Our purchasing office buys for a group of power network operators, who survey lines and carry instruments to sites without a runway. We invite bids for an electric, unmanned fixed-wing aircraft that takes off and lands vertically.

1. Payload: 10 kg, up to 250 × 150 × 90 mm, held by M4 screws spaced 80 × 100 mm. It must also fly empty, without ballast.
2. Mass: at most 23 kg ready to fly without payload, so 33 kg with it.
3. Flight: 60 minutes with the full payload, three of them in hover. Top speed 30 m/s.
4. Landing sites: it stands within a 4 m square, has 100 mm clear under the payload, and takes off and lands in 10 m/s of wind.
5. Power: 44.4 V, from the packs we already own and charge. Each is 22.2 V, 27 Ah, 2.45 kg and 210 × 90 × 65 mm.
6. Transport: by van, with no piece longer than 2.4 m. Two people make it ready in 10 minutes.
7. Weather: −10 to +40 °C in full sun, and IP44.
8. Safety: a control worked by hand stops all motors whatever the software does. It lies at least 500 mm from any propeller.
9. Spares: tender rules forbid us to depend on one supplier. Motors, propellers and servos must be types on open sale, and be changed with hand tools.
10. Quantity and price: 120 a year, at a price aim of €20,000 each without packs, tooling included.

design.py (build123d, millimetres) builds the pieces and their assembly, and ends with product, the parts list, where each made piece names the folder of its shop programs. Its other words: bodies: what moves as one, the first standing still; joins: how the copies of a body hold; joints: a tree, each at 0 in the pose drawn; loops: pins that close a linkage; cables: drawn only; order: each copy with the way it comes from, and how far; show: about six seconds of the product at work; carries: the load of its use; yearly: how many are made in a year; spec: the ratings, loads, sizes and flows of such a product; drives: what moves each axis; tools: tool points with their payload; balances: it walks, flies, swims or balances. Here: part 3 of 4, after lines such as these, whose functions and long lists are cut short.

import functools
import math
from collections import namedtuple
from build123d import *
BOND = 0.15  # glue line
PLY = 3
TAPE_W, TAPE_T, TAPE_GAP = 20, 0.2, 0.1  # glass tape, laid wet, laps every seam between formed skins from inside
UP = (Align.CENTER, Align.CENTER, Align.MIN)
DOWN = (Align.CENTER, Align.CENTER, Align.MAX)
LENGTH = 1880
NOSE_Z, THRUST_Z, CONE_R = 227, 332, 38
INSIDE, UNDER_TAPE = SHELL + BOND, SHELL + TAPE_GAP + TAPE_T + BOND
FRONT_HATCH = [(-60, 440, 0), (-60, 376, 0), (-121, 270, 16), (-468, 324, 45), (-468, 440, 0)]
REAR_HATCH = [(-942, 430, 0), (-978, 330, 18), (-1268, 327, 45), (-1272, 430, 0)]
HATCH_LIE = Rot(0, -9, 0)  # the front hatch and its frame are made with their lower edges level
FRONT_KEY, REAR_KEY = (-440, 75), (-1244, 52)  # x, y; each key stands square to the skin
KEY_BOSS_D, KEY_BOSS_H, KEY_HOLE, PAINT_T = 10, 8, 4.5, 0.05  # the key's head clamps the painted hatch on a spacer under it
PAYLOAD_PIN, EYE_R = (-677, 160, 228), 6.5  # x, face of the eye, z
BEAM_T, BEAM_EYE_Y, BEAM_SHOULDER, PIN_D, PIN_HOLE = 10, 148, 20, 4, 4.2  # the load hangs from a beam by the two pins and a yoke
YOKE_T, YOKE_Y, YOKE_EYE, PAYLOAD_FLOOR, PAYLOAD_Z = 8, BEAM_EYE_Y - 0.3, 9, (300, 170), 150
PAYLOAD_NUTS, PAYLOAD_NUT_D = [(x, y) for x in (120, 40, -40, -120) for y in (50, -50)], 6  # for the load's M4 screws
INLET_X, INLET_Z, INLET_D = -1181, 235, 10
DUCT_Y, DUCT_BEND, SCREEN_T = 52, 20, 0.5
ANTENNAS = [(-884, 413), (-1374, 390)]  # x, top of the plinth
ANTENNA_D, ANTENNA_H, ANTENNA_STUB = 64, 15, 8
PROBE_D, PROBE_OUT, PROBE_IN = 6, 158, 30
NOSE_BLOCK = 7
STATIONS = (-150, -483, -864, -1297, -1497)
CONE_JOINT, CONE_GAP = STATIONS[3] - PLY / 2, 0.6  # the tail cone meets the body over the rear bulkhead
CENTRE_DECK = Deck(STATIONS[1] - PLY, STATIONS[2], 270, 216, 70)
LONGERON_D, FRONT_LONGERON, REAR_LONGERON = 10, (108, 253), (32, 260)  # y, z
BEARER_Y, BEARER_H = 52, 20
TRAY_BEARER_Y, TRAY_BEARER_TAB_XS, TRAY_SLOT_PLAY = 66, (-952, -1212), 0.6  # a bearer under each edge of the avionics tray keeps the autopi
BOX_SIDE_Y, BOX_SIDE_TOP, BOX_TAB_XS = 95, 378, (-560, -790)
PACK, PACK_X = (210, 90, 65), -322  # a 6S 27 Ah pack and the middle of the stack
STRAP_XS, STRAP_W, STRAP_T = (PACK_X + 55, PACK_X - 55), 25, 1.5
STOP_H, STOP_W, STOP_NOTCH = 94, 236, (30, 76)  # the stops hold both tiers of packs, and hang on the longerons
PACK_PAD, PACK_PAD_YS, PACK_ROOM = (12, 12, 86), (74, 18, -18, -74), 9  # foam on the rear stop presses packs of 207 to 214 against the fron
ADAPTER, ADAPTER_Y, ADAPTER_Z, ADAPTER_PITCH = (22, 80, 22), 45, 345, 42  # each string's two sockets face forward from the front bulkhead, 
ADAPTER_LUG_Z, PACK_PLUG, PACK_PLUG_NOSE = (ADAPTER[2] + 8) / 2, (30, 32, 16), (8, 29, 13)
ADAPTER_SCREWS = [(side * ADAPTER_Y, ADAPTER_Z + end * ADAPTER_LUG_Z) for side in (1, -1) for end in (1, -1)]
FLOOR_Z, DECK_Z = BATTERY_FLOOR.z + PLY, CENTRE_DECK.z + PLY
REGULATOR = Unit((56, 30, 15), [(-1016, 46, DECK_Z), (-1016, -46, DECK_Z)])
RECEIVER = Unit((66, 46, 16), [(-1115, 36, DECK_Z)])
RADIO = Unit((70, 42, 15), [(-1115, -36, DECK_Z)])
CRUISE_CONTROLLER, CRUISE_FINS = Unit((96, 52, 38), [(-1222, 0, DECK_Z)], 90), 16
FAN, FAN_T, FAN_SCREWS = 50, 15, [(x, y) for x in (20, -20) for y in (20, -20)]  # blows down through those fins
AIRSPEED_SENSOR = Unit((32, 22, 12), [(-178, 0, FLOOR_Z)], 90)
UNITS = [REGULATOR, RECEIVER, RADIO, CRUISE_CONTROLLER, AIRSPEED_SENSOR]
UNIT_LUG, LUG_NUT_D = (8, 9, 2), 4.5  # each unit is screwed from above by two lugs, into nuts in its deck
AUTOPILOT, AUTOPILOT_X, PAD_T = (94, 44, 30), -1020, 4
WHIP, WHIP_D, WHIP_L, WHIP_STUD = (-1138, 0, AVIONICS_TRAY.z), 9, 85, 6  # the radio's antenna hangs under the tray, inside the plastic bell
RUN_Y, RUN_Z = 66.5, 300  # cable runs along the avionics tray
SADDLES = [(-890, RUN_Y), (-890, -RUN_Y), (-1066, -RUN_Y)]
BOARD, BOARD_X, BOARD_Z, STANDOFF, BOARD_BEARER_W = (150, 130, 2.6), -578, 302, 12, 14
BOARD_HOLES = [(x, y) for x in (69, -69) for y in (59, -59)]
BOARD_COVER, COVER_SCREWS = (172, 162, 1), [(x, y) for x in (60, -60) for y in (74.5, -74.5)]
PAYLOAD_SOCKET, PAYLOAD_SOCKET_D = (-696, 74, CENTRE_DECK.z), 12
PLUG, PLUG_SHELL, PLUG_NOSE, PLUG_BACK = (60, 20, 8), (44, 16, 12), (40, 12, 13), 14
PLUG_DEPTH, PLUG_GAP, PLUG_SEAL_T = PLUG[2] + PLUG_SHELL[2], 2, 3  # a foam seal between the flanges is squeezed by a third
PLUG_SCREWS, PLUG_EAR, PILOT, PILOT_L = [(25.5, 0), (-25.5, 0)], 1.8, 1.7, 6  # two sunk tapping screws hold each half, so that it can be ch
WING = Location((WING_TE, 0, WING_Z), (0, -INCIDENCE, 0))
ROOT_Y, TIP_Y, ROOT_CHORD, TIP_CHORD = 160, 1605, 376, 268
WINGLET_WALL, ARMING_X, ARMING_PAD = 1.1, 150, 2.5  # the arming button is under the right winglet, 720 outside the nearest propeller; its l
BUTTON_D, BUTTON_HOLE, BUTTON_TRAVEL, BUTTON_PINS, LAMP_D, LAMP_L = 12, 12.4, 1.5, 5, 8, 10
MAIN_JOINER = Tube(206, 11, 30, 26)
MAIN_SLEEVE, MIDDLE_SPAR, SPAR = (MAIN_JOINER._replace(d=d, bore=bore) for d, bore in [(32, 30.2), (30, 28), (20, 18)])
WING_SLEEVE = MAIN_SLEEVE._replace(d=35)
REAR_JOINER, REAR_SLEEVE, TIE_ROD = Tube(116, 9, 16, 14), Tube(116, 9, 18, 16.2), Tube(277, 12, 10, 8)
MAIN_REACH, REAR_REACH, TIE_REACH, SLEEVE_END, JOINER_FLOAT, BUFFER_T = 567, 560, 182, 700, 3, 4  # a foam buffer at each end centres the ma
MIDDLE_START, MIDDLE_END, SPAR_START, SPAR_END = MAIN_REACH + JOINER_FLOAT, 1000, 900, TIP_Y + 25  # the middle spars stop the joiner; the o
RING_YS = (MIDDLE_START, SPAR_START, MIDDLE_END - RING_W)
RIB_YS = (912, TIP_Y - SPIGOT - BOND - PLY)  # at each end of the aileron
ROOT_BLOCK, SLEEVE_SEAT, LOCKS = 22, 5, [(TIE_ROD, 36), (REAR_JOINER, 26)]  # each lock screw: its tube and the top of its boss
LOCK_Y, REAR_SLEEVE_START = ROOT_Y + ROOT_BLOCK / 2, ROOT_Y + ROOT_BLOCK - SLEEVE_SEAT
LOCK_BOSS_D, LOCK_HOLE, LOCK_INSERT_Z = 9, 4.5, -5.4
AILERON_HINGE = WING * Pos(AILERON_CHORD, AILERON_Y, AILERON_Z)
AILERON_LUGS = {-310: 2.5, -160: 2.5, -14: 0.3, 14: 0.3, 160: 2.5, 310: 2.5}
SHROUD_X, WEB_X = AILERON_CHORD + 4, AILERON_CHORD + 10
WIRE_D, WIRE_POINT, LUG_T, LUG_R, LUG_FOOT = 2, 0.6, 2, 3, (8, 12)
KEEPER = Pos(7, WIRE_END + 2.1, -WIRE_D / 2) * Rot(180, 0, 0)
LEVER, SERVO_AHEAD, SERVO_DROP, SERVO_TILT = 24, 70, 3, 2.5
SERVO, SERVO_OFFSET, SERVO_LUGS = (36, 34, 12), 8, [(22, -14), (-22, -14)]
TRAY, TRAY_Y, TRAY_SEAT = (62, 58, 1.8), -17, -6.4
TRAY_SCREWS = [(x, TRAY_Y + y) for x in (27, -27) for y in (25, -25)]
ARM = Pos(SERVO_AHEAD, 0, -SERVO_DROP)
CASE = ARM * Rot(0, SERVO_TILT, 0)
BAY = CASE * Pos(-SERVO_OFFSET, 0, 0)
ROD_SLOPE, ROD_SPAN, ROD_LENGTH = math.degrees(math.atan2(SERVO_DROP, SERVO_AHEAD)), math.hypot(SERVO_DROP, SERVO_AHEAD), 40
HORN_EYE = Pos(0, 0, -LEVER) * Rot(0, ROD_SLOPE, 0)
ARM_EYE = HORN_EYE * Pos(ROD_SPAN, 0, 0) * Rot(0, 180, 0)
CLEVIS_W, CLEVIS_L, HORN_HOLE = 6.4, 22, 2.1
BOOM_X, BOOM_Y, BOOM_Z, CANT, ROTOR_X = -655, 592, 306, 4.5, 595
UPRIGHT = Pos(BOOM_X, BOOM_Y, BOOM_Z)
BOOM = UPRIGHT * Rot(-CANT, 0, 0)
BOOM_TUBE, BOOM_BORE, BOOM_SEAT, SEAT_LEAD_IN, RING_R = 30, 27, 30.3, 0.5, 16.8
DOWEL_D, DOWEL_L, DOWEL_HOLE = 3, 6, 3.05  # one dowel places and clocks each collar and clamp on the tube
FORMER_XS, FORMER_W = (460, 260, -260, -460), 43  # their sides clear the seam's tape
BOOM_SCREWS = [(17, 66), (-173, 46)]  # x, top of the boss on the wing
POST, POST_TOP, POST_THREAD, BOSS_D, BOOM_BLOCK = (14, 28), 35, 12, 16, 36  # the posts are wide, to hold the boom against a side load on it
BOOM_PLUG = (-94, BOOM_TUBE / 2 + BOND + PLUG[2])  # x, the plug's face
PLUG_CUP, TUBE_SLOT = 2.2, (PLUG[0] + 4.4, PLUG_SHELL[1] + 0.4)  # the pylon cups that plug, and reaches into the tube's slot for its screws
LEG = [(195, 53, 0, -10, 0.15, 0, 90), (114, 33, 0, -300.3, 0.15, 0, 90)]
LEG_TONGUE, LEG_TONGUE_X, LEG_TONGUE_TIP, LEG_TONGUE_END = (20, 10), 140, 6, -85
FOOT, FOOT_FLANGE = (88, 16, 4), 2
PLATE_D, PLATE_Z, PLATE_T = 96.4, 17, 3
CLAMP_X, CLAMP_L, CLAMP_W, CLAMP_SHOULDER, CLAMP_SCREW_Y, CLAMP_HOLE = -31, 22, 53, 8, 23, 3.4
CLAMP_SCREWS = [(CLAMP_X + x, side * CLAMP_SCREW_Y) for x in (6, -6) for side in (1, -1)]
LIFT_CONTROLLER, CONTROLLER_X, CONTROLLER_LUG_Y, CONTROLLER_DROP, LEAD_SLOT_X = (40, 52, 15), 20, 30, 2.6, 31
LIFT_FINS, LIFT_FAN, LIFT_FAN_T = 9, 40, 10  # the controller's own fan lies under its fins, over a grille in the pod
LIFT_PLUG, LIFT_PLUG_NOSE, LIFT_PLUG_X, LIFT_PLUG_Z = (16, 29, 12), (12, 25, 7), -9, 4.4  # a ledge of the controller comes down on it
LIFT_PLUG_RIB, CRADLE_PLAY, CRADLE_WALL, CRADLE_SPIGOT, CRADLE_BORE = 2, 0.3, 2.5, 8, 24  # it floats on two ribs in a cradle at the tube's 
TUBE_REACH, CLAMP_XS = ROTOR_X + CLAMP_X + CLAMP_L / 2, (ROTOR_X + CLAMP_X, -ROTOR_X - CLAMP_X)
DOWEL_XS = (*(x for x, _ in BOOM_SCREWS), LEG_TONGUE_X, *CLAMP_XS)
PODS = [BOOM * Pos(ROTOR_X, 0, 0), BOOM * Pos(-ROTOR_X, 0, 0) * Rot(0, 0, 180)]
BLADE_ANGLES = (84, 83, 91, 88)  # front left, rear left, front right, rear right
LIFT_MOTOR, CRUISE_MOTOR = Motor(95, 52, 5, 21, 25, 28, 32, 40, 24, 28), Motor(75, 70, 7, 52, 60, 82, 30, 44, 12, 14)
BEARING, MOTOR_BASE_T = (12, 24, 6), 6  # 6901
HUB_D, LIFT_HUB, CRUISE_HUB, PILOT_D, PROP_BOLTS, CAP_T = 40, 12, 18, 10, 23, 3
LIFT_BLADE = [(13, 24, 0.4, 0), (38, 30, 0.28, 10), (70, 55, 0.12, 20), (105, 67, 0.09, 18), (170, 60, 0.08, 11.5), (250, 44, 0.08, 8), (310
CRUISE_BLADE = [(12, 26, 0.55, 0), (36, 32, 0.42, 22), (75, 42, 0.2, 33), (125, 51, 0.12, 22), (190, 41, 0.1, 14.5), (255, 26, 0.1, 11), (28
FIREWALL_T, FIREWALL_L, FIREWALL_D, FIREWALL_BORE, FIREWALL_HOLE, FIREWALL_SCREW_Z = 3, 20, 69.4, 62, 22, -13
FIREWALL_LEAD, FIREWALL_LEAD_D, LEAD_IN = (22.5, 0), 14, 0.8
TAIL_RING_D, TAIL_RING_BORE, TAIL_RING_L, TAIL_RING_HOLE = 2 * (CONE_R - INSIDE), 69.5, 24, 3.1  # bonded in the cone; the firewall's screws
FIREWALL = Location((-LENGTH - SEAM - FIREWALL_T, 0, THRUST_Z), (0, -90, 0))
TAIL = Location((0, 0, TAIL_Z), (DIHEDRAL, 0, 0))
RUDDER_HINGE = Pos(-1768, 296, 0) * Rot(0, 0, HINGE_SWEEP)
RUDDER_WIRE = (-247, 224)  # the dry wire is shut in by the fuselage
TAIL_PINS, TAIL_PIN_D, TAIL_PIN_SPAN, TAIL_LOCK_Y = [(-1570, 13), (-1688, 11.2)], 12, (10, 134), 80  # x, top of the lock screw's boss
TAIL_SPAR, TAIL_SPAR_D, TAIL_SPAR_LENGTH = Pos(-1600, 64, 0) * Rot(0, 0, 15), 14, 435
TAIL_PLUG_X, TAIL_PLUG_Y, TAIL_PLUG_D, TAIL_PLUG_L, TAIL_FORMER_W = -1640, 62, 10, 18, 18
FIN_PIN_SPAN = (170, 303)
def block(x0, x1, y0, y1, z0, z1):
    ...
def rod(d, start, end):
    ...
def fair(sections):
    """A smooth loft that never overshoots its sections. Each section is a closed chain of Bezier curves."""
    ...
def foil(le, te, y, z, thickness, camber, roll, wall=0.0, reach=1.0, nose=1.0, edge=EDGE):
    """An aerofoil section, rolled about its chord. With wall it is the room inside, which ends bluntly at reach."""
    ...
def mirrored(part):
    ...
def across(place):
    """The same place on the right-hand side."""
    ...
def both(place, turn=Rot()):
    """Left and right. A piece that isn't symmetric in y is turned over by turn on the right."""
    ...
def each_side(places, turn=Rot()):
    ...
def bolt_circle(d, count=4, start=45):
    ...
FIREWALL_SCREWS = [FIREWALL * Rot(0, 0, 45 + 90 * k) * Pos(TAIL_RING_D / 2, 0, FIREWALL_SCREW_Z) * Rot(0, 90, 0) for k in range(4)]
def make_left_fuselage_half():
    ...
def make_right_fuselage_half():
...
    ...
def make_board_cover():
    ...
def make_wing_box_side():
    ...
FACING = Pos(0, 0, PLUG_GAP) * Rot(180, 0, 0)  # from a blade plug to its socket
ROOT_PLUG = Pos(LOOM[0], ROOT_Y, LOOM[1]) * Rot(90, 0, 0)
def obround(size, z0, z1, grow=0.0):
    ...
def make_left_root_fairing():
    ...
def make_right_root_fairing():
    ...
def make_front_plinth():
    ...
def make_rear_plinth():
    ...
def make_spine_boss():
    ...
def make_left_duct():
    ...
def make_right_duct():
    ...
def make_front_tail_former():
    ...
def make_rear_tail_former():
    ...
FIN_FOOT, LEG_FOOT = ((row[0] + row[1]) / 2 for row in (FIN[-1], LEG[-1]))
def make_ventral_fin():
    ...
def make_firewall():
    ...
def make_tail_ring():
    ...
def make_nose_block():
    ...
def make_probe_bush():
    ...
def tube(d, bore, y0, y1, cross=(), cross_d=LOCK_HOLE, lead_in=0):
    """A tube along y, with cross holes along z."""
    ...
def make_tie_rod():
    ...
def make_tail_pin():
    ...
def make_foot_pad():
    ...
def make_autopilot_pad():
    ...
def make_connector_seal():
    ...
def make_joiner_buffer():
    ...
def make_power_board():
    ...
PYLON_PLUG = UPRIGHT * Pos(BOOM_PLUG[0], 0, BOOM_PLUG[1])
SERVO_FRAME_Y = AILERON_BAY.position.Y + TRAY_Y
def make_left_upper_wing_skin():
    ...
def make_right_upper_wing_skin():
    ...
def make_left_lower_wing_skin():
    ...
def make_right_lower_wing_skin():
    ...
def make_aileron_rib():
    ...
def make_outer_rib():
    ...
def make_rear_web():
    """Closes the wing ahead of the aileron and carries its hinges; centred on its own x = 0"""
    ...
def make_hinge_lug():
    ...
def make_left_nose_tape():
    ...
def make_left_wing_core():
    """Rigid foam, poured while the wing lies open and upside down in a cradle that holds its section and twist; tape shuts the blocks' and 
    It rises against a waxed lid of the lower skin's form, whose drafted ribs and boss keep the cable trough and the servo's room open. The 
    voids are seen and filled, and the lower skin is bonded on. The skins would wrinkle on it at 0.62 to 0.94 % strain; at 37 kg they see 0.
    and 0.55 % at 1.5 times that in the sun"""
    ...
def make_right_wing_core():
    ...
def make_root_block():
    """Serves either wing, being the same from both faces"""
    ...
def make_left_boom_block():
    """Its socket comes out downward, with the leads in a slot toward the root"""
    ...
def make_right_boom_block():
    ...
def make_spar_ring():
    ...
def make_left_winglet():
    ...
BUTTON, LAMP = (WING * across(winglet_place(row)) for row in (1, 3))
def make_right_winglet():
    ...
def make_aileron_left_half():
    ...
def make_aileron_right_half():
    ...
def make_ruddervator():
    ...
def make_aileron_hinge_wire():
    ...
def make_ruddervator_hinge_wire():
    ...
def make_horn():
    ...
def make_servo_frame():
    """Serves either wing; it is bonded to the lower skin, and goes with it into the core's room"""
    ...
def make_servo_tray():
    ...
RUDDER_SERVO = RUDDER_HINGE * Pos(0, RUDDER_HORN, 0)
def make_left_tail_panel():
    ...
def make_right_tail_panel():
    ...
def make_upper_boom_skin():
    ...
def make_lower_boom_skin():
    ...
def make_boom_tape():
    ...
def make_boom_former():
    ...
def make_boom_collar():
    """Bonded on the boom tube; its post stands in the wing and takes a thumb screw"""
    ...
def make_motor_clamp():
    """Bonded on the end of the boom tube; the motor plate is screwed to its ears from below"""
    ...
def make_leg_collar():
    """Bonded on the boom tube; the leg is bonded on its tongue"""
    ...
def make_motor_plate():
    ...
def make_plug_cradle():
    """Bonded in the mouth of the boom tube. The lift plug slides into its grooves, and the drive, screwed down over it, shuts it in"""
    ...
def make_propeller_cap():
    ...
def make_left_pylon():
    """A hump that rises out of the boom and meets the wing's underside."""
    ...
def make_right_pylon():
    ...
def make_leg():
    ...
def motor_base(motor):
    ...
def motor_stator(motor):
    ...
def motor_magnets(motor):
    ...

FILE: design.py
def motor_bell(motor, stud):
    """Cap, propeller seat and shaft, with the retainer under the lower bearing."""
    r, shaft = motor.d / 2, BEARING[0] / 2 - 0.02
    with BuildPart() as bell:
        with BuildSketch(Plane.XZ):
            Polygon((0, 0.5), (8, 0.5), (8, 1.9), (shaft, 1.9), (shaft, motor.high - 0.4), (8, motor.high - 0.4), (8, motor.high), (r, motor.high), (r, motor.high + 2), (r - 4, motor.cap),
                    (motor.seat_d / 2, motor.cap), (motor.seat_d / 2, motor.seat), (PILOT_D / 2, motor.seat), (PILOT_D / 2, motor.seat + stud), (0, motor.seat + stud), align=None)
        revolve(axis=Axis.Z)
        if motor is LIFT_MOTOR:
            with Locations(*[(x, y, motor.seat) for x, y in bolt_circle(PROP_BOLTS)]):
                Cylinder(1.5, 6.5, align=DOWN, mode=Mode.SUBTRACT)
    return bell.part


def ring(outside, bore, height):
    with BuildPart() as part:
        Cylinder(outside / 2, height, align=UP)
        Cylinder(bore / 2, height, align=UP, mode=Mode.SUBTRACT)
    return part.part


def propeller(rows, hub, bolts):
    """Two blades along y that lift toward +z when they turn clockwise, seen from there."""
    def section(r, chord, thickness, angle):
        c, s = math.cos(math.radians(angle)), math.sin(math.radians(angle))
        return [[(x * c - z * s, y, x * s + z * c) for x, y, z in curve] for curve in foil(0.44 * chord, -0.56 * chord, r, 0, thickness, 0.02, 0)]

    blade = fair([section(*row) for row in rows])
    with BuildPart() as prop:
        Cylinder(HUB_D / 2, hub)
        add([blade, Rot(0, 0, 180) * blade])
        Cylinder(PILOT_D / 2 + 0.03, hub, mode=Mode.SUBTRACT)
        if bolts:
            with Locations(*bolt_circle(bolts)):
                Cylinder(1.6, hub, mode=Mode.SUBTRACT)
    return prop.part


def make_servo_case():
    long, high, thick = SERVO
    with BuildPart() as case:
        with Locations((-SERVO_OFFSET, -4 - high / 2, 0)):
            Box(long, high, thick)
        fillet(case.edges().filter_by(Axis.Y), 1.5)
        with BuildSketch(Plane((-SERVO_OFFSET, 0, 0))):
            with Locations((0, SERVO_LUGS[0][1])):
                SlotOverall(2 * SERVO_LUGS[0][0] + 7, 7)
            with Locations(*SERVO_LUGS):
                Circle(1.2, mode=Mode.SUBTRACT)
        extrude(amount=1, both=True)
        add([rod(6.05, (0, 0, 0), (0, -15, 0)), rod(9.2, (0, -7.9, 0), (0, -11.1, 0))], mode=Mode.SUBTRACT)
    return case.part


def make_servo_arm():
    """The last gear and its 25-tooth spline, with the aluminium arm screwed on."""
    with BuildPart() as output:
        with BuildSketch(Plane.XZ):
            Circle(4.5)
            Polygon((4, 0), (-4, 0), (-3, -LEVER), (3, -LEVER), align=None)
            with Locations((0, -LEVER)):
                Circle(3)
                Circle(1.025, mode=Mode.SUBTRACT)
        extrude(amount=LUG_T / 2, both=True)
        add([rod(6, (0, 0, 0), (0, -14.9, 0)), rod(9, (0, -8, 0), (0, -11, 0)), rod(5, (0, 0, 0), (0, 2.2, 0))])
    return output.part


def make_clevis():
    with BuildPart() as clevis:
        with BuildSketch(Plane.XZ):
            with Locations((5.5, 0)):
                RectangleRounded(17, 6, 2.5)
        extrude(amount=CLEVIS_W / 2, both=True)
        add(rod(5.6, (12, 0, 0), (CLEVIS_L, 0, 0)))
        add([block(-4, 10, -1.1, 1.1, -4, 4), rod(3, (12, 0, 0), (CLEVIS_L, 0, 0)), rod(2.1, (0, 0, 0), (0, 4, 0)), rod(2, (0, 0, 0), (0, -4, 0))], mode=Mode.SUBTRACT)
    return clevis.part


def cased_unit(size):
    """A cased unit with ribs on top and a lug for an M3 screw at each end"""
    long, wide, high = size
    with BuildPart() as unit:
        Box(*size, align=UP)
        Box(long + 2 * UNIT_LUG[0], *UNIT_LUG[1:], align=UP)
        fillet(unit.edges().filter_by(Axis.Z).filter_by(lambda edge: abs(edge.center().Y) > UNIT_LUG[1] / 2 + 1), 3)
        with Locations((0, 0, high)), GridLocations(0, 5, 1, int(wide / 5) - 1):
            Box(long - 12, 2, 2, align=DOWN, mode=Mode.SUBTRACT)
        with GridLocations(long + UNIT_LUG[0], 0, 2, 1):
            Hole(1.6, high)
    return unit.part


def make_cruise_controller():
    """Its heat sink is open fore and aft, with four posts for the fan"""
    long, wide, high = CRUISE_CONTROLLER.size
    with BuildPart() as controller:
        Box(long, wide, high, align=UP)
        Box(long + 2 * UNIT_LUG[0], *UNIT_LUG[1:], align=UP)
        with GridLocations(long + UNIT_LUG[0], 0, 2, 1):
            Hole(1.6, high)
        with Locations((0, 0, high)):
            with GridLocations(4, 0, int(long / 4) - 1, 1):
                Box(2.6, wide, CRUISE_FINS, align=DOWN, mode=Mode.SUBTRACT)
            with Locations(*FAN_SCREWS):
                Cylinder(4, CRUISE_FINS, align=DOWN)
                Hole(2, 9)
    return controller.part


def make_cooling_fan():
    """Frame, struts, hub and blades as one"""
    with BuildPart() as fan:
        with BuildSketch():
            RectangleRounded(FAN, FAN, 4.2)
            Circle(23.6, mode=Mode.SUBTRACT)
            Circle(12.5)
            with Locations(*FAN_SCREWS):
                Circle(2.15, mode=Mode.SUBTRACT)
        extrude(amount=FAN_T)
        with Locations((0, 0, 1.1)), PolarLocations(18, 3):
            Box(13, 3.8, 2.2)
        with Locations((0, 0, 8.5)), PolarLocations(17, 7):
            Box(11, 13, 1, rotation=(45, 0, 0))
    return fan.part


def make_radio_antenna():
    with BuildPart() as whip:
        Cylinder(WHIP_D / 2, WHIP_L, align=DOWN)
        fillet(whip.edges().sort_by(Axis.Z)[0], WHIP_D / 2 - 1)
        Cylinder(7, 8, align=DOWN)
        Cylinder(WHIP_STUD / 2, 11, align=UP)
    return whip.part


def flanged_bush(d, length, flange_d, flange_t, bore):
    """Stands in a hole below z = 0, with its flange above"""
    with BuildPart() as bush:
        Cylinder(d / 2, length, align=DOWN)
        Cylinder(flange_d / 2, flange_t, align=UP)
        if bore:
            Hole(bore / 2, length + flange_t)
    return bush.part


def make_cable_saddle():
    with BuildPart() as saddle:
        Box(12, 12, 1.5, align=UP)
        with BuildSketch(Plane.YZ):
            Rectangle(4, RUN_Z - DECK_Z, align=(Align.CENTER, Align.MIN))
            with Locations((0, RUN_Z - DECK_Z)):
                SlotOverall(16, 10)
                SlotOverall(12.2, 6.2, mode=Mode.SUBTRACT)
        extrude(amount=2, both=True)
    return saddle.part


def make_inlet_screen():
    with BuildPart() as screen:
        Cylinder(9, SCREEN_T, align=UP)
    return screen.part


def make_arming_switch():
    with BuildPart() as body:
        Cylinder(BUTTON_D / 2 + 1, 1.5, align=UP)
        chamfer(body.edges().sort_by(Axis.Z)[-1], 0.8)
        Cylinder(BUTTON_D / 2, 12, align=DOWN)
        Cylinder(BUTTON_D / 2 - 1, 18, align=DOWN)
        with Locations((0, 0, -18)), GridLocations(BUTTON_PINS, BUTTON_PINS, 2, 2):
            Box(2.2, 0.5, 5, align=DOWN)
        with Locations((0, 0, -1.1 - BUTTON_TRAVEL)):
            Cylinder(4.6, 9, align=UP, mode=Mode.SUBTRACT)
    return body.part


def make_arming_button():
    with BuildPart() as button:
        with Locations((0, 0, -1)):
            Cylinder(4.5, 2.8, align=UP)
        fillet(button.edges().sort_by(Axis.Z)[-1], 0.25)
    return button.part


def make_arming_lamp():
    with BuildPart() as lamp:
        add(flanged_bush(LAMP_D, LAMP_L, LAMP_D + 2, 2, 0))
        fillet(lamp.edges().sort_by(Axis.Z)[-1], 1.5)
    return lamp.part


def make_autopilot():
    long, wide, high = AUTOPILOT
    with BuildPart() as pilot:  # carrier board and damped sensor cube
        Box(long, wide, 16, align=UP)
        Box(wide - 6, wide - 6, high, align=UP)
        fillet(pilot.edges().filter_by(Axis.Z), 3)
        with Locations((0, 0, 16)), GridLocations(long - 24, 13, 2, 3):
            Box(5, 10, 4, align=DOWN, mode=Mode.SUBTRACT)
    return pilot.part


def make_lift_controller():
    """Hangs by two lugs, clear of the warm motor plate. Its fan drives 2.5 litres a second of outside air through the fins: 30 W in hover warm it by 40 K"""
    long, wide, high = LIFT_CONTROLLER
    socket = Pos(LIFT_PLUG_X - CONTROLLER_X, 0, LIFT_PLUG_Z - PLATE_Z)
    with BuildPart() as controller:
        with Locations((0, 0, -CONTROLLER_DROP)):
            Box(long, wide, high + LIFT_FINS, align=DOWN)
        fillet(controller.edges().filter_by(Axis.Z), 3)
        with Locations((0, 0, -CONTROLLER_DROP - high)), GridLocations(3, 0, int(long / 3) - 1, 1):
            Box(2, wide, LIFT_FINS, align=DOWN, mode=Mode.SUBTRACT)
        with BuildSketch(fan := Plane.XY.offset(-CONTROLLER_DROP - high - LIFT_FINS)):
            RectangleRounded(LIFT_FAN, LIFT_FAN, 4)
            Circle(LIFT_FAN / 2 - 1, mode=Mode.SUBTRACT)
            Circle(LIFT_FAN / 4)
        extrude(amount=-LIFT_FAN_T)
        with Locations(fan.offset(-LIFT_FAN_T / 2)), PolarLocations(13, 7):
            Box(9, 9, 0.8, rotation=(45, 0, 0))
        add(socket * block(-LIFT_PLUG[0] / 2, LIFT_PLUG[0], -LIFT_PLUG[1] / 2, LIFT_PLUG[1] / 2, 0, PLATE_Z - CONTROLLER_DROP - LIFT_PLUG_Z))
        with Locations(socket):
            Box(*LIFT_PLUG_NOSE, align=UP, mode=Mode.SUBTRACT)
        with Locations((0, CONTROLLER_LUG_Y), (0, -CONTROLLER_LUG_Y)):
            Box(9, 9, 4, align=DOWN)
            Hole(1.6, 8)
    return controller.part


def make_lift_plug():
    with BuildPart() as plug:
        Box(*LIFT_PLUG, align=DOWN)
        with Locations((0, 0, -LIFT_PLUG[2])):
            Box(LIFT_PLUG[0], LIFT_PLUG[1] + 2 * LIFT_PLUG_RIB, LIFT_PLUG_RIB, align=UP)
        Box(LIFT_PLUG_NOSE[0] + 0.04, LIFT_PLUG_NOSE[1] + 0.04, LIFT_PLUG_NOSE[2] - 0.2, align=UP)
        chamfer(plug.edges().group_by(Axis.Z)[-1], 0.6)
    return plug.part


def make_battery():
    with BuildPart() as pack:  # its leads leave the front face; a lifting strap spans a hollow in its top
        Box(*PACK, align=UP)
        fillet(pack.edges().filter_by(Axis.X), 5)
        with Locations((0, 0, PACK[2])):
            Box(130, 50, 5, align=DOWN, mode=Mode.SUBTRACT)
            Box(130, 20, 1.5, align=DOWN)
    return pack.part


def make_battery_plug():
    long, wide, high = PACK_PLUG_NOSE
    with BuildPart() as plug:
        Box(long - 0.2, wide + 0.04, high + 0.04, align=(Align.MAX, Align.CENTER, Align.CENTER))
        chamfer(plug.edges().group_by(Axis.X)[0], 0.6)
        Box(*PACK_PLUG, align=(Align.MIN, Align.CENTER, Align.CENTER))
    return plug.part


def make_series_adapter():
    with BuildPart() as adapter:
        Box(*ADAPTER, align=(Align.MIN, Align.CENTER, Align.CENTER))
        fillet(adapter.edges().filter_by(Axis.X), 3)
        Box(UNIT_LUG[2], UNIT_LUG[1], 2 * ADAPTER_LUG_Z + UNIT_LUG[0], align=(Align.MIN, Align.CENTER, Align.CENTER))
        add([rod(3.2, (0, 0, end * ADAPTER_LUG_Z), (UNIT_LUG[2], 0, end * ADAPTER_LUG_Z)) for end in (1, -1)], mode=Mode.SUBTRACT)
        with Locations((ADAPTER[0], 0, 0)), GridLocations(0, ADAPTER_PITCH, 1, 2):
            Box(*PACK_PLUG_NOSE, align=(Align.MAX, Align.CENTER, Align.CENTER), mode=Mode.SUBTRACT)
    return adapter.part


def make_battery_strap():
    with BuildPart() as strap:
        with BuildSketch(Plane.YZ), Locations((0, PACK[2] - PLY / 2)):
            RectangleRounded(2 * (PACK[1] + STRAP_T), 2 * (PACK[2] + STRAP_T) + PLY, STRAP_T + 0.2)
            RectangleRounded(2 * PACK[1], 2 * PACK[2] + PLY, 0.2, mode=Mode.SUBTRACT)
        extrude(amount=STRAP_W / 2, both=True)
    return strap.part


def blade_body(depth):
    """Flange and shell of either half of a blade connector"""
    with BuildPart() as body:
        add([obround(PLUG, -PLUG[2], 0), obround(PLUG_SHELL, -depth, 0)])
        with Locations(*PLUG_SCREWS):
            CounterBoreHole(1.2, 2.3, PLUG[2] - PLUG_EAR, PLUG[2])
    return body.part


def make_blade_plug():
    with BuildPart() as plug:
        add([blade_body(PLUG_BACK), obround(PLUG_NOSE, 0, PLUG_NOSE[2])])
        chamfer(plug.edges().group_by(Axis.Z)[-1], 1.5)
    return plug.part


def make_blade_socket():
    with BuildPart() as socket:
        add(blade_body(PLUG_DEPTH))
        add(obround(PLUG_NOSE, -PLUG_NOSE[2], 0, 0.2), mode=Mode.SUBTRACT)
    return socket.part


def make_payload_socket():
    with BuildPart() as socket:
        add(flanged_bush(PAYLOAD_SOCKET_D, 13, 17, 2, 0))
        Cylinder(PAYLOAD_SOCKET_D / 2, 9, align=UP)
        with Locations((0, 0, 9)):
            Hole(4.5, 7)
    return socket.part


def make_tail_plug():
    with BuildPart() as plug:
        Cylinder(TAIL_PLUG_D / 2, TAIL_PLUG_L, align=DOWN)
        Cylinder(3, 5, align=UP)
    return plug.part


def make_tail_socket():
    with BuildPart() as socket:
        Cylinder(TAIL_PLUG_D / 2, 13, align=UP)
        Cylinder(3.2, 5.2, align=UP, mode=Mode.SUBTRACT)
    return socket.part


def make_antenna():
    r = ANTENNA_D / 2
    with BuildPart() as antenna:
        with BuildSketch(Plane.XZ) as section:
            Polygon((0, -16), (ANTENNA_STUB / 2, -16), (ANTENNA_STUB / 2, 0), (21, 0), (r, 8), (r, ANTENNA_H - 2), (r - 14, ANTENNA_H), (0, ANTENNA_H), align=None)
            fillet(section.vertices().group_by(Axis.X)[-1], 2.5)
        revolve(axis=Axis.Z)
    return antenna.part


def make_pitot_probe():
    with BuildPart() as probe:
        with Locations((0, 0, -PROBE_IN)):
            Cylinder(PROBE_D / 2, PROBE_IN + PROBE_OUT, align=UP)
            fillet(probe.edges().sort_by(Axis.Z)[-1], 1.8)
            Cylinder(1, PROBE_IN + PROBE_OUT, align=UP, mode=Mode.SUBTRACT)
    return probe.part


def make_boom_tube():
    with BuildPart() as boom_tube:
        with BuildSketch(Plane.YZ):
            Circle(BOOM_TUBE / 2)
            Circle(BOOM_BORE / 2, mode=Mode.SUBTRACT)
        extrude(amount=TUBE_REACH, both=True)
        add(Pos(BOOM_PLUG[0], 0, 0) * obround(TUBE_SLOT, 0, BOOM_TUBE), mode=Mode.SUBTRACT)
        add([rod(DOWEL_HOLE, (x, -BOOM_TUBE, 0), (x, BOOM_TUBE, 0)) for x in DOWEL_XS], mode=Mode.SUBTRACT)
    return boom_tube.part


def make_dowel():
    with BuildPart() as dowel:
        Cylinder(DOWEL_D / 2, DOWEL_L, align=UP)
        chamfer(dowel.edges().filter_by(GeomType.CIRCLE), 0.3)
    return dowel.part


def screw(d, length, head_d, head_h, key, edge):
    """A socket screw; edge rounds its head, up to a button."""
    with BuildPart() as part:
        Cylinder(head_d / 2, head_h, align=UP)
        fillet(part.edges().sort_by(Axis.Z)[-1], edge)
        Cylinder(d / 2, length, align=DOWN)
        with BuildSketch(Plane.XY.offset(head_h)):
            RegularPolygon(key / 2, 6, major_radius=False)
        extrude(amount=-0.55 * head_h, mode=Mode.SUBTRACT)
    return part.part


def cap_screw(d, length):
    return screw(d, length, *{2: (3.8, 2, 1.5), 3: (5.5, 3, 2.5), 4: (7, 4, 3)}[d], d / 10)


def button_screw(d, length):
    return screw(d, length, *{3: (5.7, 1.65, 2, 1.4), 4: (7.6, 2.2, 2.5, 1.9)}[d])


def make_tapping_screw():
    with BuildPart() as part:
        Cylinder(2.1, 1.8, align=UP)
        fillet(part.edges().sort_by(Axis.Z)[-1], 0.8)
        Cylinder(1.1, 4.7, align=DOWN)
        with Locations((0, 0, -4.7)):
            Cone(0.2, 1.1, 1.8, align=DOWN)
        with Locations((0, 0, 1.8)):
            Box(2.2, 0.5, 1, align=DOWN, mode=Mode.SUBTRACT)
            Box(0.5, 2.2, 1, align=DOWN, mode=Mode.SUBTRACT)
    return part.part


def thumb_screw(d, length, head_d, head_h):
    with BuildPart() as part:
        with BuildSketch(Plane.XY.offset(0.45 * head_h)):
            Circle(head_d / 2)
            with PolarLocations(head_d / 2 + 0.2, 16):
                Circle(0.8, mode=Mode.SUBTRACT)
        extrude(amount=0.55 * head_h)
        Cylinder(0.4 * head_d, head_h / 2, align=UP)
        Cylinder(d / 2, length, align=DOWN)
    return part.part


def make_hatch_key():
    with BuildPart() as key:
        with BuildSketch(Plane.XZ):
            with Locations((0, 6)):
                RectangleRounded(9, 12, 2)
        extrude(amount=1.2, both=True)
        Cylinder(4.5, 1.5, align=UP)
        Cylinder(2, 16, align=DOWN)
    return key.part


def insert(d, length):
    with BuildPart() as part:
        Cylinder(d / 2 + 0.5, length, align=DOWN)
        Cylinder(d / 2, length, align=DOWN, mode=Mode.SUBTRACT)
    return part.part


def hexagon(flats, height, d, collar=0.0):
    with BuildPart() as part:
        with BuildSketch():
            RegularPolygon(flats / 2, 6, major_radius=False)
        extrude(amount=height)
        if collar:
            Cylinder(0.46 * flats, height + collar, align=UP)
        Cylinder(d / 2, height + collar, align=UP, mode=Mode.SUBTRACT)
    return part.part


def make_pushrod():
    with BuildPart() as part:
        Cylinder(1.5, ROD_LENGTH, align=DOWN)
    return part.part


# ---------------------------------------------------------------- places

OVER, ROUND, OUTWARD, AHEAD = Rot(180, 0, 0), Rot(0, 0, 180), Rot(-90, 0, 0), Rot(0, 90, 0)
MOTOR_Z = PLATE_Z + PLATE_T
MOUNTS = each_side(PODS)
ROTORS = [mount * Pos(0, 0, MOTOR_Z) * Rot(0, 0, angle - 90) for mount, angle in zip(MOUNTS, BLADE_ANGLES)]
ROTOR_NAMES = ["front left rotor", "rear left rotor", "front right rotor", "rear right rotor"]
CONTROL_NAMES = ["left aileron", "right aileron", "left ruddervator", "right ruddervator"]
PACKS = [Pos(PACK_X, side * PACK[1] / 2, FLOOR_Z + level * PACK[2]) for side in (1, -1) for level in (0, 1)]
ADAPTERS = both(Pos(STATIONS[1], ADAPTER_Y, ADAPTER_Z))
PACK_PLUGS = [adapter * Pos(ADAPTER[0], side * level * ADAPTER_PITCH / 2, 0) for adapter, side in zip(ADAPTERS, (1, -1)) for level in (-1, 1)]
KEYS = [*key_places(FRONT_KEY), *key_places(REAR_KEY)]
PAYLOAD_PINS = both(Pos(*PAYLOAD_PIN) * OUTWARD)
NOSE, BOARD_PLACE = Pos(BOND, 0, NOSE_Z) * Rot(0, 90, 0), Pos(BOARD_X, 0, BOARD_Z) * OVER
FAN_PLACE = Pos(*CRUISE_CONTROLLER.places[0]) * Pos(0, 0, CRUISE_CONTROLLER.size[2])
BLADE_PLUGS = [*both(WING * ROOT_PLUG), *both(PYLON_PLUG)]
BLADE_SOCKETS = [plug * FACING for plug in BLADE_PLUGS]
BODY_END, CONE_START, CONE_END = CONE_JOINT + TAPE_W / 2 + 1, CONE_JOINT - TAPE_W / 2 - 1, -LENGTH + TAIL_RING_L + 1
TAIL_PLUG = TAIL * Pos(TAIL_PLUG_X, TAIL_PLUG_Y, 0) * OUTWARD


def rails(corners):
    return [rim_place(corners, "lower"), rim_place(corners, "lower") * Pos(0, 0, PLY) * OVER]


def linkages(place, turn=Rot()):
    """One place in each of the four linkages."""
    return [*both(AILERON_HINGE * place, turn), *both(TAIL * RUDDER_SERVO * place, turn)]


def stands(unit):
    return [Pos(*place) * Rot(0, 0, unit.turn) for place in unit.places]


def on_axis(of, y=0.0):
    return WING * Pos(of.x, y, of.z)


def bearings(motor):
    return [Pos(0, 0, 2), Pos(0, 0, motor.high - 0.5 - BEARING[2])]


def copies(places, part):
    return [place * part for place in places]


if __name__ == "__main__":
    button_m3x6, button_m3x8, button_m4x8, tapping = button_screw(3, 6), button_screw(3, 8), button_screw(4, 8), make_tapping_screw()
    bearing, insert_m4, lift_propeller = ring(BEARING[1], BEARING[0], BEARING[2]), insert(4, 6), propeller(LIFT_BLADE, LIFT_HUB, PROP_BOLTS)
    hubs = [rotor * Pos(0, 0, LIFT_MOTOR.seat + LIFT_HUB / 2) for rotor in ROTORS]
    caps = [hub * Pos(0, 0, LIFT_HUB / 2) for hub in hubs]
    assembly = Compound(children=[
        Location() * make_left_fuselage_half(),  # Left fuselage half-1
        Location() * make_right_fuselage_half(),  # Right fuselage half-1
        Location() * make_left_cone_half(),  # Left cone half-1
        Location() * make_right_cone_half(),  # Right cone half-1
        Location() * seam_tape(-NOSE_BLOCK - 5, STATIONS[0], 1),  # Nose spine tape-1
        Location() * seam_tape(PACK_X, AUTOPILOT_X, 1),  # Middle spine tape-1
        Location() * seam_tape(CONE_START, CONE_END, 1),  # Cone spine tape-1
        Location() * seam_tape(-NOSE_BLOCK - 5, PAYLOAD_PIN[0], -1),  # Front belly tape-1
        Location() * seam_tape(PAYLOAD_PIN[0], BODY_END, -1),  # Rear belly tape-1
        Location() * seam_tape(CONE_START, CONE_END, -1),  # Cone belly tape-1
        Location() * make_cone_tape(),  # Cone joint tape-1
        Location() * make_nose_bulkhead(),  # Nose bulkhead-1
        Location() * make_front_bulkhead(),  # Front bulkhead-1
        Location() * make_middle_bulkhead(),  # Middle bulkhead-1
        Location() * make_rear_bulkhead(),  # Rear bulkhead-1
        Location() * make_cone_bulkhead(),  # Cone bulkhead-1
        Location() * make_battery_floor(),  # Battery floor-1
        Location() * make_centre_deck(),  # Centre deck-1
        Location() * make_avionics_tray(),  # Avionics tray-1
        *copies(both(Pos(0, BEARER_Y, 0)), make_floor_bearer()),  # Floor bearer
        *copies(both(Pos(0, TRAY_BEARER_Y, 0)), make_tray_bearer()),  # Tray bearer
        *copies([Pos(x, 0, FLOOR_Z) for x in STOP_XS], make_battery_stop()),  # Battery stop
        *copies([Pos(STOP_XS[1] + PLY / 2, y, FLOOR_Z + STOP_H - PACK_PAD[2]) for y in PACK_PAD_YS], make_battery_pad()),  # Battery pad
        *copies(both(Pos(0, BOX_SIDE_Y, 0)), make_wing_box_side()),  # Wing box side
        *copies(both(Pos(STATIONS[0], *FRONT_LONGERON) * Rot(0, 0, 90), OVER), tube(LONGERON_D, 8, 0, STATIONS[0] - STATIONS[2] + PLY)),  # Front longeron
        *copies(both(Pos(STATIONS[2], *REAR_LONGERON) * Rot(0, 0, 90), OVER), tube(LONGERON_D, 8, 0, STATIONS[2] - STATIONS[4] + PLY)),  # Rear longeron
        HATCH_LIE.inverse() * make_front_hatch_frame(),  # Front hatch frame-1
        Location() * make_rear_hatch_frame(),  # Rear hatch frame-1
        Location() * hatch_seal(FRONT_HATCH),  # Front hatch seal-1
        Location() * hatch_seal(REAR_HATCH),  # Rear hatch seal-1

        Location() * make_left_payload_sill(),  # Left payload sill-1
        Location() * make_right_payload_sill(),  # Right payload sill-1
        Pos(PAYLOAD_PIN[0], 0, 0) * make_payload_beam(),  # Payload beam-1
        HATCH_LIE.inverse() * make_front_hatch(),  # Front hatch-1
        Location() * make_rear_hatch(),  # Rear hatch-1
        Location() * make_payload_compartment(),  # Payload compartment-1
        Pos(PAYLOAD_PIN[0], 0, 0) * make_payload_yoke(),  # Payload yoke-1
        Location() * make_front_payload_former(),  # Front payload former-1
        Location() * make_rear_payload_former(),  # Rear payload former-1
        Pos(PAYLOAD_PIN[0], 0, PAYLOAD_Z) * make_payload_floor(),  # Payload floor-1
        *copies([Pos(PAYLOAD_PIN[0] + x, y, PAYLOAD_Z) * OVER for x, y in PAYLOAD_NUTS], flanged_bush(PAYLOAD_NUT_D, PLY - 0.2, 11, 1.5, 4)),  # Payload nut
        Pos(*PAYLOAD_SOCKET) * OVER * make_payload_socket(),  # Payload socket-1
        Location() * make_front_hatch_bow(),  # Front hatch bow-1
        Location() * make_rear_hatch_bow(),  # Rear hatch bow-1
        Location() * make_front_hatch_aft_bow(),  # Front hatch aft bow-1
        Location() * make_rear_hatch_aft_bow(),  # Rear hatch aft bow-1
        rim_place(FRONT_HATCH, "front") * make_front_hatch_fore_bow(),  # Front hatch fore bow-1
        rim_place(REAR_HATCH, "front") * make_rear_hatch_fore_bow(),  # Rear hatch fore bow-1
        *copies(rails(FRONT_HATCH), make_front_hatch_rail()),  # Front hatch rail
        *copies(rails(REAR_HATCH), make_rear_hatch_rail()),  # Rear hatch rail
        Location() * make_front_hatch_keel(),  # Front hatch keel-1
        Location() * make_rear_hatch_keel(),  # Rear hatch keel-1
        *copies([key * Pos(0, 0, -INSIDE - KEY_BOSS_H) for key in KEYS], ring(KEY_BOSS_D, 4.3, KEY_BOSS_H)),  # Key boss
        *copies([key * Pos(0, 0, PAINT_T) for key in KEYS], make_hatch_key()),  # Hatch key
        *copies([key * Pos(0, 0, -INSIDE - KEY_BOSS_H) for key in KEYS], insert_m4),  # Key insert
        *copies(PAYLOAD_PINS, thumb_screw(PIN_D, 20, 14, 5)),  # Payload pin
        WING * make_left_root_fairing(),  # Left root fairing-1
        WING * make_right_root_fairing(),  # Right root fairing-1
        on_axis(MAIN_SLEEVE) * tube(*MAIN_SLEEVE[2:], BOND - ROOT_Y, ROOT_Y - BOND),  # Main fuselage sleeve-1
        on_axis(REAR_SLEEVE) * tube(*REAR_SLEEVE[2:], BOND - ROOT_Y, ROOT_Y - BOND),  # Rear fuselage sleeve-1
        on_axis(TIE_ROD) * make_tie_rod(),  # Tie rod-1
        on_axis(MAIN_JOINER) * tube(*MAIN_JOINER[2:], -MAIN_REACH, MAIN_REACH, lead_in=1),  # Main joiner-1
        on_axis(REAR_JOINER) * tube(*REAR_JOINER[2:], -REAR_REACH, REAR_REACH, (LOCK_Y, -LOCK_Y), lead_in=0.6),  # Rear joiner-1
        Location() * make_left_duct(),  # Left duct-1
        Location() * make_right_duct(),  # Right duct-1
        Location() * make_front_tail_former(),  # Front tail former-1
        Location() * make_rear_tail_former(),  # Rear tail former-1
        Location() * make_ventral_fin(),  # Ventral fin-1
        Pos(TAIL_PINS[1][0], 0, 0) * Rot(90, 0, 0) * tube(TAIL_PIN_D, 10, *FIN_PIN_SPAN),  # Fin spar-1
        *copies([*both(BOOM * Pos(LEG_FOOT, 0, LEG[-1][3] - FOOT_FLANGE - FOOT[2])), Pos(FIN_FOOT, 0, 0)], make_foot_pad()),  # Foot pad
        Location() * make_front_plinth(),  # Front plinth-1
        Location() * make_rear_plinth(),  # Rear plinth-1
        *copies([Pos(x, 0, top) for x, top in ANTENNAS], make_antenna()),  # Antenna
        Location() * make_spine_boss(),  # Spine boss-1
        Location() * make_nose_block(),  # Nose block-1
        NOSE * make_probe_bush(),  # Probe bush-1
        NOSE * make_pitot_probe(),  # Pitot probe-1
        *copies(PACKS, make_battery()),  # Battery
        *copies(PACK_PLUGS, make_battery_plug()),  # Battery plug
        *copies(ADAPTERS, make_series_adapter()),  # Series adapter
        *copies([Pos(STATIONS[1] + UNIT_LUG[2], y, z) * AHEAD for y, z in ADAPTER_SCREWS], button_m3x6),  # Adapter screw
        *copies([Pos(x, 0, FLOOR_Z) for x in STRAP_XS], make_battery_strap()),  # Battery strap
        BOARD_PLACE * make_power_board(),  # Power board-1
        *copies([Pos(BOARD_X + x, 0, BOARD_Z + STANDOFF) for x, _ in BOARD_HOLES[::2]], make_board_bearer()),  # Board bearer
        *copies([Pos(BOARD_X + x, y, BOARD_Z) for x, y in BOARD_HOLES], hexagon(5.5, STANDOFF, 3)),  # Standoff
        *copies([BOARD_PLACE * Pos(x, y, BOARD[2]) for x, y in BOARD_HOLES], button_m3x6),  # Board screw
        *copies([Pos(BOARD_X + x, y, BOARD_Z + STANDOFF + PLY) for x, y in BOARD_HOLES], button_m3x8),  # Standoff screw
        Pos(BOARD_X, 0, CENTRE_DECK.z - BOARD_COVER[2]) * make_board_cover(),  # Board cover-1
        *copies([Pos(BOARD_X + x, y, CENTRE_DECK.z - BOARD_COVER[2]) * OVER for x, y in COVER_SCREWS], button_m3x6),  # Cover screw
        Pos(AUTOPILOT_X, 0, DECK_Z) * make_autopilot_pad(),  # Autopilot pad-1
        Pos(AUTOPILOT_X, 0, DECK_Z + PAD_T) * make_autopilot(),  # Autopilot-1
        *copies(stands(REGULATOR), cased_unit(REGULATOR.size)),  # Regulator
        stands(RECEIVER)[0] * cased_unit(RECEIVER.size),  # Satellite receiver-1
        stands(RADIO)[0] * cased_unit(RADIO.size),  # Radio-1
        stands(AIRSPEED_SENSOR)[0] * cased_unit(AIRSPEED_SENSOR.size),  # Airspeed sensor-1
        Pos(*WHIP) * make_radio_antenna(),  # Radio antenna-1
        Pos(*WHIP) * Pos(0, 0, PLY) * hexagon(10, 5.2, WHIP_STUD),  # Antenna nut-1
        stands(CRUISE_CONTROLLER)[0] * make_cruise_controller(),  # Cruise controller-1
        FAN_PLACE * make_cooling_fan(),  # Cooling fan-1
        *copies([FAN_PLACE * Pos(x, y, FAN_T) for x, y in FAN_SCREWS], button_screw(4, 20)),  # Fan screw
        *copies([Pos(x, y, z + UNIT_LUG[2]) for unit in UNITS for x, y, z in unit_screws(unit)], button_m3x6),  # Unit screw
        *copies([*(Pos(x, y, z - PLY) * OVER for unit in UNITS for x, y, z in unit_screws(unit)), *(Pos(BOARD_X + x, y, DECK_Z) for x, y in COVER_SCREWS),
                 *(Pos(STATIONS[1] - PLY, y, z) * AHEAD * OVER for y, z in ADAPTER_SCREWS)], flanged_bush(LUG_NUT_D, PLY - 0.2, 8, 1, 3)),  # Deck nut
        *copies([Pos(x, y, DECK_Z) for x, y in SADDLES], make_cable_saddle()),  # Cable saddle
        BUTTON * make_arming_switch(),  # Arming switch-1
        BUTTON * make_arming_button(),  # Arming button-1
        BUTTON * Pos(0, 0, -ARMING_PAD) * OVER * hexagon(14, 3, BUTTON_D),  # Switch nut-1
        LAMP * make_arming_lamp(),  # Arming lamp-1
        Location() * make_left_vent_screen(),  # Left vent screen-1
        Location() * mirrored(make_left_vent_screen()),  # Right vent screen-1
        *copies(both(Pos(INLET_X, DUCT_Y, DECK_Z)), make_inlet_screen()),  # Inlet screen
        *copies(BLADE_PLUGS, make_blade_plug()),  # Blade plug
        *copies(BLADE_SOCKETS, make_blade_socket()),  # Blade socket
        *copies(BLADE_SOCKETS, make_connector_seal()),  # Connector seal
        *copies([half * Pos(x, y, PLUG_EAR - PLUG[2]) for half in [*BLADE_PLUGS, *BLADE_SOCKETS] for x, y in PLUG_SCREWS], tapping),  # Connector screw
        FIREWALL * Pos(0, 0, -FIREWALL_T) * make_tail_ring(),  # Tail ring-1
        FIREWALL * make_firewall(),  # Firewall-1
        *copies(FIREWALL_SCREWS, button_m3x6),  # Firewall screw
        FIREWALL * Pos(*FIREWALL_LEAD, -FIREWALL_T) * OVER * flanged_bush(FIREWALL_LEAD_D + 0.4, FIREWALL_T - 0.2, 16, 1.5, 11),  # Lead grommet-1
        FIREWALL * Pos(0, 0, -FIREWALL_T) * OVER * flanged_bush(FIREWALL_HOLE + 0.6, FIREWALL_T - 0.2, 26, 1.5, 0),  # Firewall plug-1
        FIREWALL * motor_base(CRUISE_MOTOR),  # Cruise motor base-1
        FIREWALL * motor_stator(CRUISE_MOTOR),  # Cruise motor stator-1
        *copies([FIREWALL * seat for seat in bearings(CRUISE_MOTOR)], bearing),  # Cruise motor bearing
        FIREWALL * motor_magnets(CRUISE_MOTOR),  # Cruise motor magnets-1
        FIREWALL * motor_bell(CRUISE_MOTOR, CRUISE_HUB + 15),  # Cruise motor bell-1
        *copies([FIREWALL * Pos(x, y, -FIREWALL_T) * OVER for x, y in bolt_circle(CRUISE_MOTOR.bolts)], cap_screw(4, 8)),  # Cruise motor screw
        FIREWALL * Pos(0, 0, CRUISE_MOTOR.seat + CRUISE_HUB / 2) * Rot(0, 180, 90) * propeller(CRUISE_BLADE, CRUISE_HUB, 0),  # Pusher propeller-1
        FIREWALL * Pos(0, 0, CRUISE_MOTOR.seat + CRUISE_HUB) * ring(20, 10.5, 2),  # Propeller washer-1
        FIREWALL * Pos(0, 0, CRUISE_MOTOR.seat + CRUISE_HUB + 2) * hexagon(16, 8.4, 10, 3),  # Propeller nut-1
        WING * make_left_upper_wing_skin(),  # Left upper wing skin-1
        WING * make_right_upper_wing_skin(),  # Right upper wing skin-1
        WING * make_left_lower_wing_skin(),  # Left lower wing skin-1
        WING * make_right_lower_wing_skin(),  # Right lower wing skin-1
        WING * make_left_nose_tape(),  # Left nose tape-1
        WING * mirrored(make_left_nose_tape()),  # Right nose tape-1
        WING * make_left_wing_core(),  # Left wing core-1
        WING * make_right_wing_core(),  # Right wing core-1
        *copies(both(WING * Pos(0, RIB_YS[0] + PLY / 2, 0)), make_aileron_rib()),  # Aileron rib
        *copies(both(WING * Pos(0, RIB_YS[1] + PLY / 2, 0)), make_outer_rib()),  # Outer rib
        *copies(both(WING * Pos(WEB_X + PLY / 2, 0, 0), ROUND), make_rear_web()),  # Rear web
        *copies(each_side([AILERON_HINGE * Pos(0, y, 0) for y in AILERON_LUGS]), make_hinge_lug()),  # Hinge lug
        *copies([WING, WING * Pos(0, -2 * LOCK_Y, 0)], make_root_block()),  # Root block
        WING * make_left_boom_block(),  # Left boom block-1
        WING * make_right_boom_block(),  # Right boom block-1
        *copies(both(on_axis(WING_SLEEVE, ROOT_Y), OVER), tube(*WING_SLEEVE[2:], 0, SLEEVE_END - ROOT_Y)),  # Main wing sleeve
        *copies(both(on_axis(REAR_SLEEVE, REAR_SLEEVE_START), OVER), tube(*REAR_SLEEVE[2:], 0, BOOM_Y + BOOM_BLOCK / 2 - REAR_SLEEVE_START)),  # Rear wing sleeve
        *copies(both(on_axis(MIDDLE_SPAR, MIDDLE_START), OVER), tube(*MIDDLE_SPAR[2:], 0, MIDDLE_END - MIDDLE_START)),  # Middle spar
        *copies(both(on_axis(SPAR, SPAR_START), OVER), tube(*SPAR[2:], 0, SPAR_END - SPAR_START)),  # Outer spar
        *copies(each_side([on_axis(SPAR, y) * OUTWARD for y in RING_YS]), make_spar_ring()),  # Spar ring
        *copies(both(on_axis(SPAR, MIDDLE_START) * OUTWARD), make_joiner_buffer()),  # Joiner buffer
        *copies(each_side([WING * Pos(of.x, LOCK_Y, LOCK_INSERT_Z + 6) for of, _ in LOCKS]), insert_m4),  # Lock insert
        *copies(both(WING * Pos(TIE_ROD.x, LOCK_Y, LOCKS[0][1])), cap_screw(4, 40)),  # Front lock screw
        *copies(both(WING * Pos(REAR_JOINER.x, LOCK_Y, LOCKS[1][1])), cap_screw(4, 30)),  # Rear lock screw
        WING * make_left_winglet(),  # Left winglet-1
        WING * make_right_winglet(),  # Right winglet-1
        *copies(both(AILERON_HINGE), make_aileron_left_half()),  # Aileron left half
        *copies(both(AILERON_HINGE), make_aileron_right_half()),  # Aileron right half
        *copies(both(AILERON_HINGE, OVER), make_aileron_hinge_wire()),  # Aileron hinge wire
        *copies(both(AILERON_HINGE * KEEPER), tapping),  # Keeper screw
        *copies([WING, WING * Pos(0, -2 * SERVO_FRAME_Y, 0)], make_servo_frame()),  # Servo frame
        TAIL * make_left_tail_panel(),  # Left tail panel-1
        across(TAIL) * make_right_tail_panel(),  # Right tail panel-1
        *copies(both(TAIL * RUDDER_HINGE, OVER), make_ruddervator()),  # Ruddervator
        *copies(both(TAIL * RUDDER_HINGE * Pos(0, RUDDER_WIRE[0], 0), OVER), make_ruddervator_hinge_wire()),  # Ruddervator hinge wire
        *copies(both(TAIL * TAIL_SPAR, OVER), tube(TAIL_SPAR_D, TAIL_SPAR_D - 2, 0, TAIL_SPAR_LENGTH)),  # Tail spar
        *copies([place for x, _ in TAIL_PINS for place in both(TAIL * Pos(x, 0, 0), OVER)], make_tail_pin()),  # Tail pin
        *copies([place for x, top in TAIL_PINS for place in both(TAIL * Pos(x, TAIL_LOCK_Y, top))], button_screw(3, 20)),  # Tail lock screw
        *copies(both(TAIL_PLUG), make_tail_plug()),  # Tail plug
        *copies(both(TAIL_PLUG * Pos(0, 0, BOND)), make_tail_socket()),  # Tail socket
        *copies(linkages(BAY, ROUND), make_servo_tray()),  # Servo tray
        *copies(linkages(CASE, OVER), make_servo_case()),  # Servo case
        *copies(linkages(ARM, ROUND), make_servo_arm()),  # Servo arm
        *copies([place for x, y in SERVO_LUGS for place in linkages(BAY * Pos(x, y, 1))], tapping),  # Servo screw
        *copies([place for x, y in TRAY_SCREWS for place in linkages(BAY * Pos(x, y, TRAY_SEAT - TRAY[2]) * OVER)], tapping),  # Tray screw
        *copies(linkages(Location()), make_horn()),  # Horn
        *copies([*linkages(HORN_EYE, OVER), *linkages(ARM_EYE, OVER)], make_clevis()),  # Clevis
        *copies([*linkages(HORN_EYE * Pos(0, CLEVIS_W / 2, 0) * OUTWARD), *linkages(ARM_EYE * Pos(0, CLEVIS_W / 2, 0) * OUTWARD)], cap_screw(2, 10)),  # Clevis screw
        *copies([place for eye in (HORN_EYE, ARM_EYE) for place in linkages(eye * Pos(0, -CLEVIS_W / 2, 0) * OUTWARD * OVER)], hexagon(4, 1.6, 2, 0.6)),  # Clevis nut
        *copies([place for eye in (HORN_EYE, ARM_EYE) for place in linkages(eye * Pos(CLEVIS_L, 0, 0) * Rot(0, 90, 0))], hexagon(5.5, 2.4, 3)),  # Pushrod nut
        *copies(linkages(HORN_EYE * Pos((ROD_SPAN + ROD_LENGTH) / 2, 0, 0) * Rot(0, 90, 0)), make_pushrod()),  # Pushrod
        *copies(both(BOOM), make_upper_boom_skin()),  # Upper boom skin
        *copies(both(BOOM), make_lower_boom_skin()),  # Lower boom skin
        *copies(both(BOOM), make_boom_tape()),  # Boom tape
        *copies(both(UPRIGHT), make_boom_tube()),  # Boom tube
        *copies(each_side([UPRIGHT * Pos(x, BOOM_BORE / 2, 0) * OUTWARD for x in DOWEL_XS]), make_dowel()),  # Dowel
        *copies(MOUNTS, make_plug_cradle()),  # Plug cradle
        *copies(each_side([BOOM * Pos(x, 0, 0) for x in FORMER_XS]), make_boom_former()),  # Boom former
        *copies(each_side([UPRIGHT * Pos(x, 0, 0) for x, _ in BOOM_SCREWS], ROUND), make_boom_collar()),  # Boom collar
        UPRIGHT * make_left_pylon(),  # Left pylon-1
        across(UPRIGHT) * make_right_pylon(),  # Right pylon-1
        *copies(both(BOOM * Pos(LEG_TONGUE_X, 0, 0), ROUND), make_leg_collar()),  # Leg collar
        *copies(both(BOOM), make_leg()),  # Leg
        *copies(both(UPRIGHT * Pos(BOOM_SCREWS[0][0], 0, BOOM_SCREWS[0][1])), thumb_screw(5, 50, 16, 14)),  # Front boom screw
        *copies(both(UPRIGHT * Pos(BOOM_SCREWS[1][0], 0, BOOM_SCREWS[1][1])), thumb_screw(5, 30, 16, 14)),  # Rear boom screw
        *copies(each_side([BOOM * Pos(x, 0, 0) for x in CLAMP_XS], ROUND), make_motor_clamp()),  # Motor clamp
        *copies([mount * Pos(0, 0, PLATE_Z) for mount in MOUNTS], make_motor_plate()),  # Motor plate
        *copies([mount * Pos(x, y, CLAMP_SHOULDER) * OVER for mount in MOUNTS for x, y in CLAMP_SCREWS], cap_screw(3, 12)),  # Clamp screw
        *copies([mount * Pos(CONTROLLER_X, 0, PLATE_Z) for mount in MOUNTS], make_lift_controller()),  # Lift controller
        *copies([mount * Pos(CONTROLLER_X, side * CONTROLLER_LUG_Y, PLATE_Z - 4) * OVER for mount in MOUNTS for side in (1, -1)], cap_screw(3, 8)),  # Controller screw
        *copies([mount * Pos(LIFT_PLUG_X, 0, LIFT_PLUG_Z) for mount in MOUNTS], make_lift_plug()),  # Lift plug
        *copies([mount * Pos(0, 0, MOTOR_Z) for mount in MOUNTS], motor_base(LIFT_MOTOR)),  # Lift motor base
        *copies([mount * Pos(0, 0, MOTOR_Z) for mount in MOUNTS], motor_stator(LIFT_MOTOR)),  # Lift motor stator
        *copies([rotor * seat for rotor in ROTORS for seat in bearings(LIFT_MOTOR)], bearing),  # Lift motor bearing
        *copies(ROTORS, motor_magnets(LIFT_MOTOR)),  # Lift motor magnets
        *copies(ROTORS, motor_bell(LIFT_MOTOR, 6)),  # Lift motor bell
        *copies([mount * Pos(x, y, PLATE_Z) * OVER for mount in MOUNTS for x, y in bolt_circle(LIFT_MOTOR.bolts)], button_m4x8),  # Lift motor screw
        *copies([hubs[0], hubs[3]], lift_propeller),  # Clockwise propeller
        *copies([hubs[1], hubs[2]], mirrored(lift_propeller)),  # Anticlockwise propeller
        *copies(caps, make_propeller_cap()),  # Propeller cap
        *copies([cap * Pos(x, y, CAP_T) for cap in caps for x, y in bolt_circle(PROP_BOLTS)], cap_screw(3, 20)),  # Propeller screw
    ])


# ---------------------------------------------------------------- pieces

WHITE, BLACK, CARBON, BRIGHT = "#e9e9ec paint", "black plastic", "#1a1a1c plastic", "aluminium"
ALUMINIUM, STAINLESS = "aluminium 6061-T6", "stainless steel 304"


def made(material, finish, *names, **more):
    return {name: {"folder": name.lower().replace(" ", "_"), "material": material, "finish": finish, **more} for name in names}


def bought(what, material, finish, grams, *threads):
    return {"bought": what, "material": material, "finish": finish, "grams": grams, **({"threads": list(threads)} if threads else {})}


def thread(male, d, start, end):
    return {"male": male, "d": d, "pitch": {2: 0.4, 3: 0.5, 4: 0.7, 5: 0.8, 6: 1, 10: 1.5, 12: 0.75}[d], "from": list(start), "to": list(end)}


def carbon_tube(d, bore, length, note=""):
    grams = round(math.pi / 4 * (d * d - bore * bore) * length * 0.00155)
    return bought(f"roll-wrapped carbon tube {d:g} x {bore:g}, cut to {length:.0f}{note}", "carbon fibre", CARBON, grams)


def motor_parts(name, what, motor, cap, grams, *bell_threads):
    base = [thread(False, 4, (x, y, 0), (x, y, MOTOR_BASE_T)) for x, y in bolt_circle(motor.bolts)]
    return {f"{name} base": bought(what, "aluminium", "#1c1c1e paint", grams[0], *base), f"{name} stator": bought(what, "copper", "copper", grams[1]),
            f"{name} bearing": bought(what, "bearing steel", "steel", 10), f"{name} magnets": bought(what, "steel", "#141416 paint", grams[2]),
            f"{name} bell": bought(what, "aluminium", cap, grams[3], *bell_threads)}


SERVO_NAME, SWITCH_NAME = "digital wing servo 12 mm, metal gears, 7.4 V 2.5 A, 2 N m", "sealed panel push button 12 mm, latching, flush, two gold-plated poles, 2 A"
MESH, GLASS_TAPE = "water-repellent polyester mesh 0.5 mm", f"woven glass tape {TAPE_W} x {TAPE_T}, cut to length and wetted with epoxy"
BLADES = "2 x 8 mm power contacts, 200 A, anti-spark, and 14 signals; rear-release crimp contacts, insert floating 1"
SIZED, GROUND = ", bore H10 off its mandrel", ", ground to h9, ends chamfered"

PIECES = {
    **made("PC", WHITE, "Left fuselage half", "Right fuselage half", "Left upper wing skin", "Right upper wing skin", "Left lower wing skin", "Right lower wing skin",
           "Upper boom skin", "Lower boom skin", "Front hatch", "Rear hatch", "Payload compartment", "Left cone half", "Right cone half"),
    **made("PC", "clear", "Board cover"),
    **made("PA12", WHITE, "Left root fairing", "Right root fairing", "Ventral fin", "Front plinth", "Rear plinth", "Spine boss",
           "Left winglet", "Right winglet", "Aileron left half", "Aileron right half", "Left tail panel", "Right tail panel", "Ruddervator", "Left pylon", "Right pylon", "Leg"),
    **made("PA12", "#55575b plastic", "Front hatch frame", "Rear hatch frame", "Front tail former", "Rear tail former", "Nose block",
           "Servo frame", "Servo tray", "Plug cradle"),
    **made("PA12", "#d8d8da plastic", "Root block", "Left boom block", "Right boom block"),
